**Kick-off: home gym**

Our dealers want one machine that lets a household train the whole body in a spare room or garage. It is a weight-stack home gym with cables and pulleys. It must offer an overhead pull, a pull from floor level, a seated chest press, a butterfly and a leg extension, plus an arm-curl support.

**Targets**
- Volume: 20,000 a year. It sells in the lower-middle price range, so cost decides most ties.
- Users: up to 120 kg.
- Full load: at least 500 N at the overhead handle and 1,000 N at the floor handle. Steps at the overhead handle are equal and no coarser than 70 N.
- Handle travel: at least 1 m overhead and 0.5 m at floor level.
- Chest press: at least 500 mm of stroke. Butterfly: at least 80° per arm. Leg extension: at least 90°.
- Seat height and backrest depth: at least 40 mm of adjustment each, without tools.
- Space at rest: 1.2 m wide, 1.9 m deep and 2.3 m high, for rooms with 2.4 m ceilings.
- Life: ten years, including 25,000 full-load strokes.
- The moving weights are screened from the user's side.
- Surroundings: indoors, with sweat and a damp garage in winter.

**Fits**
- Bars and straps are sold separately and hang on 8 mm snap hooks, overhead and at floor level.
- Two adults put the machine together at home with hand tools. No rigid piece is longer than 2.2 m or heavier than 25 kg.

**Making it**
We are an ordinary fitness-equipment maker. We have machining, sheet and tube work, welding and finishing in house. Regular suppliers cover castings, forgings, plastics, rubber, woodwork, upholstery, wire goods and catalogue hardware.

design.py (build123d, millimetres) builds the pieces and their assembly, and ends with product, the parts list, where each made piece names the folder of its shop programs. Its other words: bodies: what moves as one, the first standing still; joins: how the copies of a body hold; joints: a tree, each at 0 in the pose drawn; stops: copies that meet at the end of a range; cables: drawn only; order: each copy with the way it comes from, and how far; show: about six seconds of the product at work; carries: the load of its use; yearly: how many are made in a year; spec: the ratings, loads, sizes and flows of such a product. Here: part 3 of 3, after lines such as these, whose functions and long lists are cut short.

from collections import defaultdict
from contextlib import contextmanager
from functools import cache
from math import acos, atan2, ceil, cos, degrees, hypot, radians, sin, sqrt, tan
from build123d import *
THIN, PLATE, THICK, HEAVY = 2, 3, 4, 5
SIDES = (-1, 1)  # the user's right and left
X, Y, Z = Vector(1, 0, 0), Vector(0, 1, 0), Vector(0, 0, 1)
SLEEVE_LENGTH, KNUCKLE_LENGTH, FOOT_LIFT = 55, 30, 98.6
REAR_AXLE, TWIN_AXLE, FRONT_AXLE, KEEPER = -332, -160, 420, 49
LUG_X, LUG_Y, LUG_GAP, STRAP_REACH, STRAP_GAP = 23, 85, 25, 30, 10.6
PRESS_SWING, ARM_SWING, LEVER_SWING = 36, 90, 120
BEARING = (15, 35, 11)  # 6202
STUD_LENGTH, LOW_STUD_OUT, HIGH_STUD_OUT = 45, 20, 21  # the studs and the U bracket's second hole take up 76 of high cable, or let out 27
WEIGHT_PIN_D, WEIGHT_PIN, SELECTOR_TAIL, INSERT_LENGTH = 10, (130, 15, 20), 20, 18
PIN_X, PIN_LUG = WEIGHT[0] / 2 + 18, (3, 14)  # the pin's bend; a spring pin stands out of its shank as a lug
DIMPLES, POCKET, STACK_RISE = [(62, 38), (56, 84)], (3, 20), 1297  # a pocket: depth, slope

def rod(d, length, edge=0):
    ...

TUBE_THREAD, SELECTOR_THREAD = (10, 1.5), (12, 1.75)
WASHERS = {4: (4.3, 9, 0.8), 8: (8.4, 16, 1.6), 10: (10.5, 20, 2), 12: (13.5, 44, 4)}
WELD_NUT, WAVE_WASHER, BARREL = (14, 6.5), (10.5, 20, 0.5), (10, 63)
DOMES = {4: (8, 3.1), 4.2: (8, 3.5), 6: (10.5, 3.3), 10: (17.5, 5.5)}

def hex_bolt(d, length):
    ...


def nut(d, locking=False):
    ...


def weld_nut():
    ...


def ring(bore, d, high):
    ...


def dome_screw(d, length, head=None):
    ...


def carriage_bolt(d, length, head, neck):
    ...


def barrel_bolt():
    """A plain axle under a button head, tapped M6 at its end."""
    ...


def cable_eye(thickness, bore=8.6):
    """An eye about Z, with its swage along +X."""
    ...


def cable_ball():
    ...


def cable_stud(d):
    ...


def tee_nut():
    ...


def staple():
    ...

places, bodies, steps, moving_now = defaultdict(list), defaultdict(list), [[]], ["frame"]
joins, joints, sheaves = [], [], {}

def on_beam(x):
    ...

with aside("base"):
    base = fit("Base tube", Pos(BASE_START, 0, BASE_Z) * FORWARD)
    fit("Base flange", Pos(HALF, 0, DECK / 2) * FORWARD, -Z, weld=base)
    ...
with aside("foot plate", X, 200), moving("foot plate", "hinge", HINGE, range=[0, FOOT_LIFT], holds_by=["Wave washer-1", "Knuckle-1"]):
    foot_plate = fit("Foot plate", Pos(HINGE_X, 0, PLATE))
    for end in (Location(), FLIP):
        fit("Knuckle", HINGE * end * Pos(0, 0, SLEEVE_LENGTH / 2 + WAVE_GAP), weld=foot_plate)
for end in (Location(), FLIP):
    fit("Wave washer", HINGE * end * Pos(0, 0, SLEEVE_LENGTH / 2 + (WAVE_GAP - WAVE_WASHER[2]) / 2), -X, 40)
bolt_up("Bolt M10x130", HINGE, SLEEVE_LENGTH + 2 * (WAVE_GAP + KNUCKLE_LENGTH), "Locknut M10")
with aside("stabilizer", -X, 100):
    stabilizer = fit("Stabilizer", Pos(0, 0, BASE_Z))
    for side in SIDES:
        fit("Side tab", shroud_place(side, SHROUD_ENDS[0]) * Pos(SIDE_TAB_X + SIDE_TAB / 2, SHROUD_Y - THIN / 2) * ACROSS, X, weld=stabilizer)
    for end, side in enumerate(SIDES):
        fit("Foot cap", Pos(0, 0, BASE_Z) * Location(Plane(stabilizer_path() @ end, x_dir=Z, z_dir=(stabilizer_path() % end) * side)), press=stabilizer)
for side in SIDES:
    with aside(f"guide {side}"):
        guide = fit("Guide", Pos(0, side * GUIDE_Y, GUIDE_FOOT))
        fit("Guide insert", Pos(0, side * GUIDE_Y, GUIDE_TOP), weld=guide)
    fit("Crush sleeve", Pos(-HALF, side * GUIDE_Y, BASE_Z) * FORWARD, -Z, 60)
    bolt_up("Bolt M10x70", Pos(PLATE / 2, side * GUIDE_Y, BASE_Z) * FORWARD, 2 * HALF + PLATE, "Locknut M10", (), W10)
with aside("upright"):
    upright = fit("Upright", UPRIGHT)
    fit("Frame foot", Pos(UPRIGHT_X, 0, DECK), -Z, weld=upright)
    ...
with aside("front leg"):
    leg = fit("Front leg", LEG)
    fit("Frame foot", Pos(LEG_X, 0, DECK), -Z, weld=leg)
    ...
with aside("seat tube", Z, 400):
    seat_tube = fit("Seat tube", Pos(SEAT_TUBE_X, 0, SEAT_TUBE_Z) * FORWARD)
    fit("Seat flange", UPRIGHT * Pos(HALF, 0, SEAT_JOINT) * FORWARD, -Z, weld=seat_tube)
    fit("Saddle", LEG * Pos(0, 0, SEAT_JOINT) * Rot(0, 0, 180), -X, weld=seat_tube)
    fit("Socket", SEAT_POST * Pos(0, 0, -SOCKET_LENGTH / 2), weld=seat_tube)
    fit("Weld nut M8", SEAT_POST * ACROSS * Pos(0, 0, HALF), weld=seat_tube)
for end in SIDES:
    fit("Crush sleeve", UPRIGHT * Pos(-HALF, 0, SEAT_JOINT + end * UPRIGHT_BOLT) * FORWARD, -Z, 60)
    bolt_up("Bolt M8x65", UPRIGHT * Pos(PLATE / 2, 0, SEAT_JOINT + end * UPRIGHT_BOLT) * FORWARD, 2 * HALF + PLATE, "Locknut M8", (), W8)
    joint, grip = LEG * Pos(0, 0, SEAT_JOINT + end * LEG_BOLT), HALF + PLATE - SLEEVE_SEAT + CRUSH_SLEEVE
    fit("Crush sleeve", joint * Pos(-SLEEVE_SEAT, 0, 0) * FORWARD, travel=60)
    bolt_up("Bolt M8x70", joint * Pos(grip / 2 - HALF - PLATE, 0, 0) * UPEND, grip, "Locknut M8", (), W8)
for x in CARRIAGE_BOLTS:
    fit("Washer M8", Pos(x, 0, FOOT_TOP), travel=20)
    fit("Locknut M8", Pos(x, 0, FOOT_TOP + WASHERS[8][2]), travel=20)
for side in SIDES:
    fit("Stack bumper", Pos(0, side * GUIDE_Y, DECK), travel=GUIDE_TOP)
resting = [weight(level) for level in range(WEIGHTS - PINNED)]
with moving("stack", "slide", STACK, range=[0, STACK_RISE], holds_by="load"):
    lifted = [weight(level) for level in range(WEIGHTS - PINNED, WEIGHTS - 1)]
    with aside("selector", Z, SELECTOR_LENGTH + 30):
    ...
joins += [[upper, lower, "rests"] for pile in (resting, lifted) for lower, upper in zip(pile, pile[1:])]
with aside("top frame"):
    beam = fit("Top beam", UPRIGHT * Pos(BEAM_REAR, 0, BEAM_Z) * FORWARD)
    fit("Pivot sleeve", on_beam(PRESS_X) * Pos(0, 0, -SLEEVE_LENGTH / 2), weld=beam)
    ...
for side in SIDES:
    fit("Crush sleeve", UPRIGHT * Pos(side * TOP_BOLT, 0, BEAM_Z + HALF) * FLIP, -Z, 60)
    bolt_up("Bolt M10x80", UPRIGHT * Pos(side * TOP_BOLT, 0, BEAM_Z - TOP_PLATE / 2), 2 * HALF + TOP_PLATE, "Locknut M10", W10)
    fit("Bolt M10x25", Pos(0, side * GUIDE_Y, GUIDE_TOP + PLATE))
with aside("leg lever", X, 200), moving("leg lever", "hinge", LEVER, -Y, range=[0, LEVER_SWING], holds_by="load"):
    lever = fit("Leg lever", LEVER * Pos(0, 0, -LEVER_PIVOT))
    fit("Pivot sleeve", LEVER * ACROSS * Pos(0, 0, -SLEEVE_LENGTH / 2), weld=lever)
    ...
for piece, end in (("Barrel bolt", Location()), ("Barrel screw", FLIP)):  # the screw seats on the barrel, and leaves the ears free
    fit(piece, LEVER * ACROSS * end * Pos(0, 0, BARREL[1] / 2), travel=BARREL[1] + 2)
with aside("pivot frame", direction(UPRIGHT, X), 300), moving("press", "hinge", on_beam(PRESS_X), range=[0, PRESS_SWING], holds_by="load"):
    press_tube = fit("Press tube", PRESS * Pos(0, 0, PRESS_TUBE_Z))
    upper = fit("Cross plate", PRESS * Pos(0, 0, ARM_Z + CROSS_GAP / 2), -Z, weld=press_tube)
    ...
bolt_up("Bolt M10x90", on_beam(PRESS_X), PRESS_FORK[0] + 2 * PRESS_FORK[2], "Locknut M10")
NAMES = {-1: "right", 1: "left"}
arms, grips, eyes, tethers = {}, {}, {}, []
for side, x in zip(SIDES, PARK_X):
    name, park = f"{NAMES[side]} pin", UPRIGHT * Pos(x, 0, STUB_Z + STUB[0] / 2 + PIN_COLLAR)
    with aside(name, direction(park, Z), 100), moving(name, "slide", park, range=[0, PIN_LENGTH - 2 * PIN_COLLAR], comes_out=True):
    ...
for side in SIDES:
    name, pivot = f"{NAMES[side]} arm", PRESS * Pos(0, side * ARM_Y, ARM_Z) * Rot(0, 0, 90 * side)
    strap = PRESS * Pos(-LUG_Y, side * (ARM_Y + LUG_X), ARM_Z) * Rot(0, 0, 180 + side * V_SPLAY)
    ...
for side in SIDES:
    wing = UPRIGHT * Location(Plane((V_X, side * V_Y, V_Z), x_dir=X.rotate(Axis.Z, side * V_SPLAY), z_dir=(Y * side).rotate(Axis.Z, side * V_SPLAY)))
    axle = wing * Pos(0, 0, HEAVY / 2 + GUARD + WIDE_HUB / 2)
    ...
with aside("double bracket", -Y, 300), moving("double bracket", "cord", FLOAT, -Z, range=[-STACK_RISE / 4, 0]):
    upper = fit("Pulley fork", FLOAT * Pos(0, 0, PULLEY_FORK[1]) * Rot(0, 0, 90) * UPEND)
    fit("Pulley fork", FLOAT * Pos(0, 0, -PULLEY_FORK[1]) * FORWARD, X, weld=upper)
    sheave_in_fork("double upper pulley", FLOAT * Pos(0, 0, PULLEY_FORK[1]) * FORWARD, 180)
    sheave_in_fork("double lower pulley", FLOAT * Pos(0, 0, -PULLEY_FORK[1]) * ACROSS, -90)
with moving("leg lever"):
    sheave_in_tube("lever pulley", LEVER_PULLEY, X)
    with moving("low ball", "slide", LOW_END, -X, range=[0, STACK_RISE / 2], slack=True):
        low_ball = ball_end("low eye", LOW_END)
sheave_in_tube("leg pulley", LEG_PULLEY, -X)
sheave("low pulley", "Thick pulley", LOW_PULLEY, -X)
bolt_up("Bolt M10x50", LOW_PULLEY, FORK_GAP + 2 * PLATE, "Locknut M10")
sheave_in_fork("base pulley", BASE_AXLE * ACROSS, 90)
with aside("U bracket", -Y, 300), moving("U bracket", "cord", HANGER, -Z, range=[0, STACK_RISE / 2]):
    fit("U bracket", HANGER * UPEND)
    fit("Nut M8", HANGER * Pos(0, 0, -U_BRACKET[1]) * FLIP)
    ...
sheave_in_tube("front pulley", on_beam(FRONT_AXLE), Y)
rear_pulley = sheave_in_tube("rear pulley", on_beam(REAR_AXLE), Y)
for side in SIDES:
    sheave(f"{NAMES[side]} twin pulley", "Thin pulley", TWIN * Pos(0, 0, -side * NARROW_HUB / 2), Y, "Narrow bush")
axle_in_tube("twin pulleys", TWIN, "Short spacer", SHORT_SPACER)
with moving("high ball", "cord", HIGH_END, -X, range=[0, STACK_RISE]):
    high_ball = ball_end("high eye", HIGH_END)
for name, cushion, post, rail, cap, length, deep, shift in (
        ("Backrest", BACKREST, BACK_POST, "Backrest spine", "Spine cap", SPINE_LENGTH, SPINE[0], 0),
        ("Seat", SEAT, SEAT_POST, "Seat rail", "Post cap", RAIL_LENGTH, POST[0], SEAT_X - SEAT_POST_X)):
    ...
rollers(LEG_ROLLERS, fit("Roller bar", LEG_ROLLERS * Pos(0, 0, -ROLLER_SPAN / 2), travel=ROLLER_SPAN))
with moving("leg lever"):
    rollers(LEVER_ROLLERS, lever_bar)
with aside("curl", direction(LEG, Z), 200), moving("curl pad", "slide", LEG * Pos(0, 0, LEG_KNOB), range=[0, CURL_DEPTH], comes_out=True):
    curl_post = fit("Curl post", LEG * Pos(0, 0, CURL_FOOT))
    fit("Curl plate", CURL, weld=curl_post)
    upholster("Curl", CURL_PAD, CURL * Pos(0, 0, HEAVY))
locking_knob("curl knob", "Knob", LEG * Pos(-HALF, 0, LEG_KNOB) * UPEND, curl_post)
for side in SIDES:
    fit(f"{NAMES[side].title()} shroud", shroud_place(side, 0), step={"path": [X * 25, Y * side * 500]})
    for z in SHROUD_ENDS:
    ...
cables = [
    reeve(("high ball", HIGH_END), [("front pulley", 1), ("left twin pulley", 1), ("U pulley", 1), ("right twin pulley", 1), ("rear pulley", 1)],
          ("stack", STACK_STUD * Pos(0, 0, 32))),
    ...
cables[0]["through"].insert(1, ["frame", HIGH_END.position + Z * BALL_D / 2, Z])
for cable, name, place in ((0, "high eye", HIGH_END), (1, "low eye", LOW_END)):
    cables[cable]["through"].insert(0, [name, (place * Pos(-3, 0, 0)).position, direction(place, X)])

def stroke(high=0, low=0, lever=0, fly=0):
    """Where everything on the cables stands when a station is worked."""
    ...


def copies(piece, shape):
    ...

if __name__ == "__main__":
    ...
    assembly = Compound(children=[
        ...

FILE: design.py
        *copies("Bolt M10x80", hex_bolt(10, 80)),  # Bolt M10x80
        *copies("Bolt M10x90", hex_bolt(10, 90)),  # Bolt M10x90
        *copies("Bolt M10x130", hex_bolt(10, 130)),  # Bolt M10x130
        *copies("Overhung bolt M10x65", hex_bolt(10, 65)),  # Overhung bolt M10x65

        *copies("Bolt M8x25", hex_bolt(8, 25)),  # Bolt M8x25
        *copies("Bolt M8x65", hex_bolt(8, 65)),  # Bolt M8x65
        *copies("Bolt M8x70", hex_bolt(8, 70)),  # Bolt M8x70
        *copies("Bolt M8x80", hex_bolt(8, 80)),  # Bolt M8x80
        *copies("Button screw M10x25", dome_screw(10, 25)),  # Button screw M10x25
        *copies("Barrel bolt", barrel_bolt()),  # Barrel bolt
        *copies("Barrel screw", dome_screw(6, 16, DOMES[10])),  # Barrel screw
        *copies("Screw M6x16", dome_screw(6, 16)),  # Screw M6x16
        *copies("Screw M4x12", dome_screw(4, 12)),  # Screw M4x12
        *copies("Tapping screw 4.2x16", dome_screw(4.2, 16)),  # Tapping screw 4.2x16
        *copies("Elevator bolt M8x70", carriage_bolt(8, 70, (28, 2.8), 3.5)),  # Elevator bolt M8x70
        *copies("Carriage bolt M10x95", carriage_bolt(10, 95, (24, 5), 7.5)),  # Carriage bolt M10x95
        *copies("Locknut M10", nut(10, True)),  # Locknut M10
        *copies("Locknut M8", nut(8, True)),  # Locknut M8
        *copies("Nut M12", nut(12)),  # Nut M12
        *copies("Nut M8", nut(8)),  # Nut M8
        *copies("Weld nut M8", weld_nut()),  # Weld nut M8
        *copies("T-nut M6", tee_nut()),  # T-nut M6
        *copies("Washer M4", ring(*WASHERS[4])),  # Washer M4
        *copies("Washer M8", ring(*WASHERS[8])),  # Washer M8
        *copies("Washer M10", ring(*WASHERS[10])),  # Washer M10
        *copies("Large washer M12", ring(*WASHERS[12])),  # Large washer M12
        *copies("Wave washer", ring(*WAVE_WASHER)),  # Wave washer
        *copies("Pin lug", rod(*PIN_LUG)),  # Pin lug
        *copies("Bearing inner ring", ring(BEARING[0], 21.4, BEARING[2])),  # Bearing inner ring
        *copies("Bearing outer ring", ring(22, *BEARING[1:])),  # Bearing outer ring
        *copies("Staple", staple()),  # Staple
        *copies("Cable ball", cable_ball()),  # Cable ball
        *copies("High cable stud", cable_stud(12)),  # High cable stud
        *copies("Cable eye", cable_eye(5, 12)),  # Cable eye
        *copies("Low cable stud", cable_stud(8)),  # Low cable stud
        *copies("Arm cable eye", cable_eye(STRAP_GAP - 0.6)),  # Arm cable eye
    ])

STEEL, PAINT, ZINC, BLACK = "mild steel S235", "light grey paint", "zinc steel", "black plastic"
MADE = [
    (STEEL, PAINT, "Base tube, Stabilizer, Upright, Top beam, Stub, Arm, Handle, Front leg, Leg lever, Socket, "
                   "Sliding post, Seat rail, Backrest spine, Curl post, Tube insert, Pivot sleeve, Arm sleeve, Knuckle, Keeper pin, "
                   "Base flange, Floor tab, Frame foot, Seat flange, Stub plate, Cushion plate, Curl plate, "
                   "Side tab, Foot plate, Arm lug, Pulley cheek, Slot cheek, Pulley fork, Press fork, "
                   "U bracket, Guide bracket, Saddle, Shroud tab, Shroud support, Bumper post, Bumper plate, V gusset, Ball cheek"),
    (STEEL, ZINC, "Selector, Short spacer, Long spacer, Crush sleeve, Cross pin, Weight pin, Selector insert, Shroud clamp, "
                  "Cable trap, Cable strap, Guide, Guide insert, Foot sleeve, Bolt bushing, Half guard, Full guard"),
    ("sintered steel", "blackened steel", "Wide bush, Narrow bush"),
    ("structural steel S355", PAINT, "Top plate, V bracket, Press tube, Cross plate, Lower cross plate, Stop rod, "
                                     "Seat tube, Roller bar, Lever ear"),
    ("bolt steel 23MnB4", ZINC, "Arm pin"),
    ("ABS", "#c8ccd0 plastic", "Left shroud, Right shroud"),
    ("PA6", BLACK, "Thick pulley, Thin pulley, V pulley, Arm bushing"),
    ("PP", "#5a5e63 plastic", "Knob, Long knob, Pin grip"),
    ("TPE", "#5a5e63 plastic", "Round cap, Square cap, Post cap, Spine cap, Weight plug, Roller cap, Selector tip, Foot cap, Stub cap"),
    ("HDPE", "#5a5e63 plastic", "Weight shell"),
    ("rubber NR", "black rubber", "Stack bumper, Leg bumper"),
    ("foam", "#46494d plastic", "Arm pad, Leg roller, Seat foam, Backrest foam, Curl foam"),
    ("plywood", "plywood", "Seat board, Backrest board, Curl board"),
    ("fabric", "#5a5e63 plastic", "Seat cover, Backrest cover, Curl cover"),
]


def threaded(name, d, pitch, start, end, male=True):
    return {"bought": name, "finish": ZINC, "material": "steel", "threads": [{"male": male, "d": d, "pitch": pitch, "from": Z * start, "to": Z * end}]}


pieces = {name: {"folder": name.lower().replace(" ", "_"), "material": material, "finish": finish}
          for material, finish, names in MADE for name in names.split(", ")}
for start, standard in (("Bolt M", "ISO4017 M"), ("Button screw", "ISO7380"), ("Locknut", "ISO10511"), ("Nut", "ISO4032"),
                        ("Washer", "ISO7089"), ("Tapping screw", "TAPPING")):
    pieces |= {name: {"bought": standard + name.removeprefix(start)} for name in places if name.startswith(start)}
for name, length, thread in (("Bolt", 50, 26), ("Bolt", 55, 26), ("Bolt", 60, 26), ("Overhung bolt", 65, 26), ("Bolt", 90, 26), ("Bolt", 130, 32)):
    pieces[f"{name} M10x{length}"] = threaded(f"hexagon bolt with plain shank ISO 4014 M10x{length}", 10, 1.5, thread - length, -length)

pieces |= {
    "Screw M6x16": {"bought": "ISO7380 M6x16"},
    "Screw M4x12": {"bought": "ISO7045 M4x12"},
    "Bearing inner ring": {"bought": "BEARING 6202"},  # with steel shields, which bear the mould's heat
    "Bearing outer ring": {"bought": "BEARING 6202"},
    "Elevator bolt M8x70": threaded("flat-head square-neck elevator bolt M8x70", 8, 1.25, -THICK, -70),
    "Carriage bolt M10x95": threaded("carriage bolt M10x95 with plain shank and short thread, for pivots", 10, 1.5, -79, -95),
    "Bolt M8x25": threaded("hexagon bolt M8x25 with plain shank and short thread, for pivots", 8, 1.25, -13, -25),
    "Barrel bolt": threaded("barrel bolt 10x63, tapped M6", 6, 1, 20 - BARREL[1], -BARREL[1], male=False),
    "Barrel screw": threaded("button screw M6x16 of the barrel bolt, with a locking patch", 6, 1, 0, -16),
    "Wave washer": {"bought": "DIN137 M10"},
    "Pin lug": {"bought": "spring pin ISO 8752 3x14", "finish": "blackened steel", "material": "spring steel"},
    "Weld nut M8": threaded("weld nut DIN 929 M8", 8, 1.25, 0, WELD_NUT[1], male=False) | {"finish": PAINT},
    "T-nut M6": threaded("pronged T-nut M6x9", 6, 1, -9, 1.2, male=False),
    "Large washer M12": {"bought": "large washer ISO 7094 M12", "finish": ZINC, "material": "steel"},
    "Staple": {"bought": "upholstery staple 10 x 10", "finish": ZINC, "material": "steel"},
    "Weight filling": {"bought": "concrete, poured into the shell", "finish": "grey paint", "material": "concrete", "grams": 5300},
    "High cable stud": threaded("swaged stud M12 of the high cable", *SELECTOR_THREAD, 0, -STUD_LENGTH),
    "Low cable stud": threaded("swaged stud M8 of the low cable", 8, 1.25, 0, -STUD_LENGTH),
    "Cable ball": {"bought": "stop ball, threaded on the cable", "finish": BLACK, "material": "PA6"},
    "Cable eye": {"bought": "swaged eye for an 8 mm snap hook", "finish": ZINC, "material": "steel"},
    "Arm cable eye": {"bought": "swaged eye of the arm cable", "finish": ZINC, "material": "steel"},
}
for name, (d, pitch) in (("Tube insert", TUBE_THREAD), ("Guide insert", TUBE_THREAD), ("Selector insert", SELECTOR_THREAD)):
    pieces[name]["threads"] = [{"male": False, "d": d, "pitch": pitch, "from": Z * 0, "to": Z * -INSERT_LENGTH}]

USER, HIGH_PULL, PRESS_PUSH, LEVER_REST = 1335, 645, 1230, 3100  # newtons: the heaviest user, and all ten weights with friction

product = {
    "name": "Home gym with weight stack",
    "yearly": 20000,
    "pieces": pieces,
    "bodies": bodies,
    "joins": joins,
    "joints": joints,  # the leg lever and the press have no forward stop: their ranges end past the user's reach
    "stops": [{"joint": joint, "at": at, "between": pair} for joint, at, pair in (
        ("stack", 0, [lifted[0], resting[-1]]), ("stack", STACK_RISE, [high_stud, rear_pulley]),
        ("leg lever", 0, [lever, leg_bumper]), ("press", 0, [press_tube, stub_cap]), ("foot plate", FOOT_LIFT, [foot_plate, lever]),
        ("high ball", 0, [high_ball, beam]), ("low ball", 0, [low_ball, ball_cheeks[0]]),
        *((f"{NAMES[side]} pin", 0, [grips[side], stub]) for side in SIDES),
        *((f"{NAMES[side]} arm", end, [arms[side], stop]) for side, stop in zip(SIDES, stop_rods) for end in (0, ARM_SWING)))],
    "cables": cables,
    "carries": [{"on": ["Seat cover-1"], "newtons": USER}],
    "spec": {"size": [None, None, 2110],
             "loads": [{"on": "Top beam-1", "newtons": HIGH_PULL, "way": -Z, "at": on_beam(FRONT_AXLE).position},
                       {"on": "Backrest cover-1", "newtons": PRESS_PUSH, "way": -X},
                       {"on": "Curl cover-1", "newtons": HIGH_PULL, "way": -Z},
                       {"on": "Bumper plate-1", "newtons": LEVER_REST, "way": -X}]},
    "order": steps[0],
    "show": [{"move": move, "seconds": 0.9} for station in (stroke(high=700), stroke(lever=85), stroke(fly=58), stroke(low=400))
             for move in (station, stroke())],
}
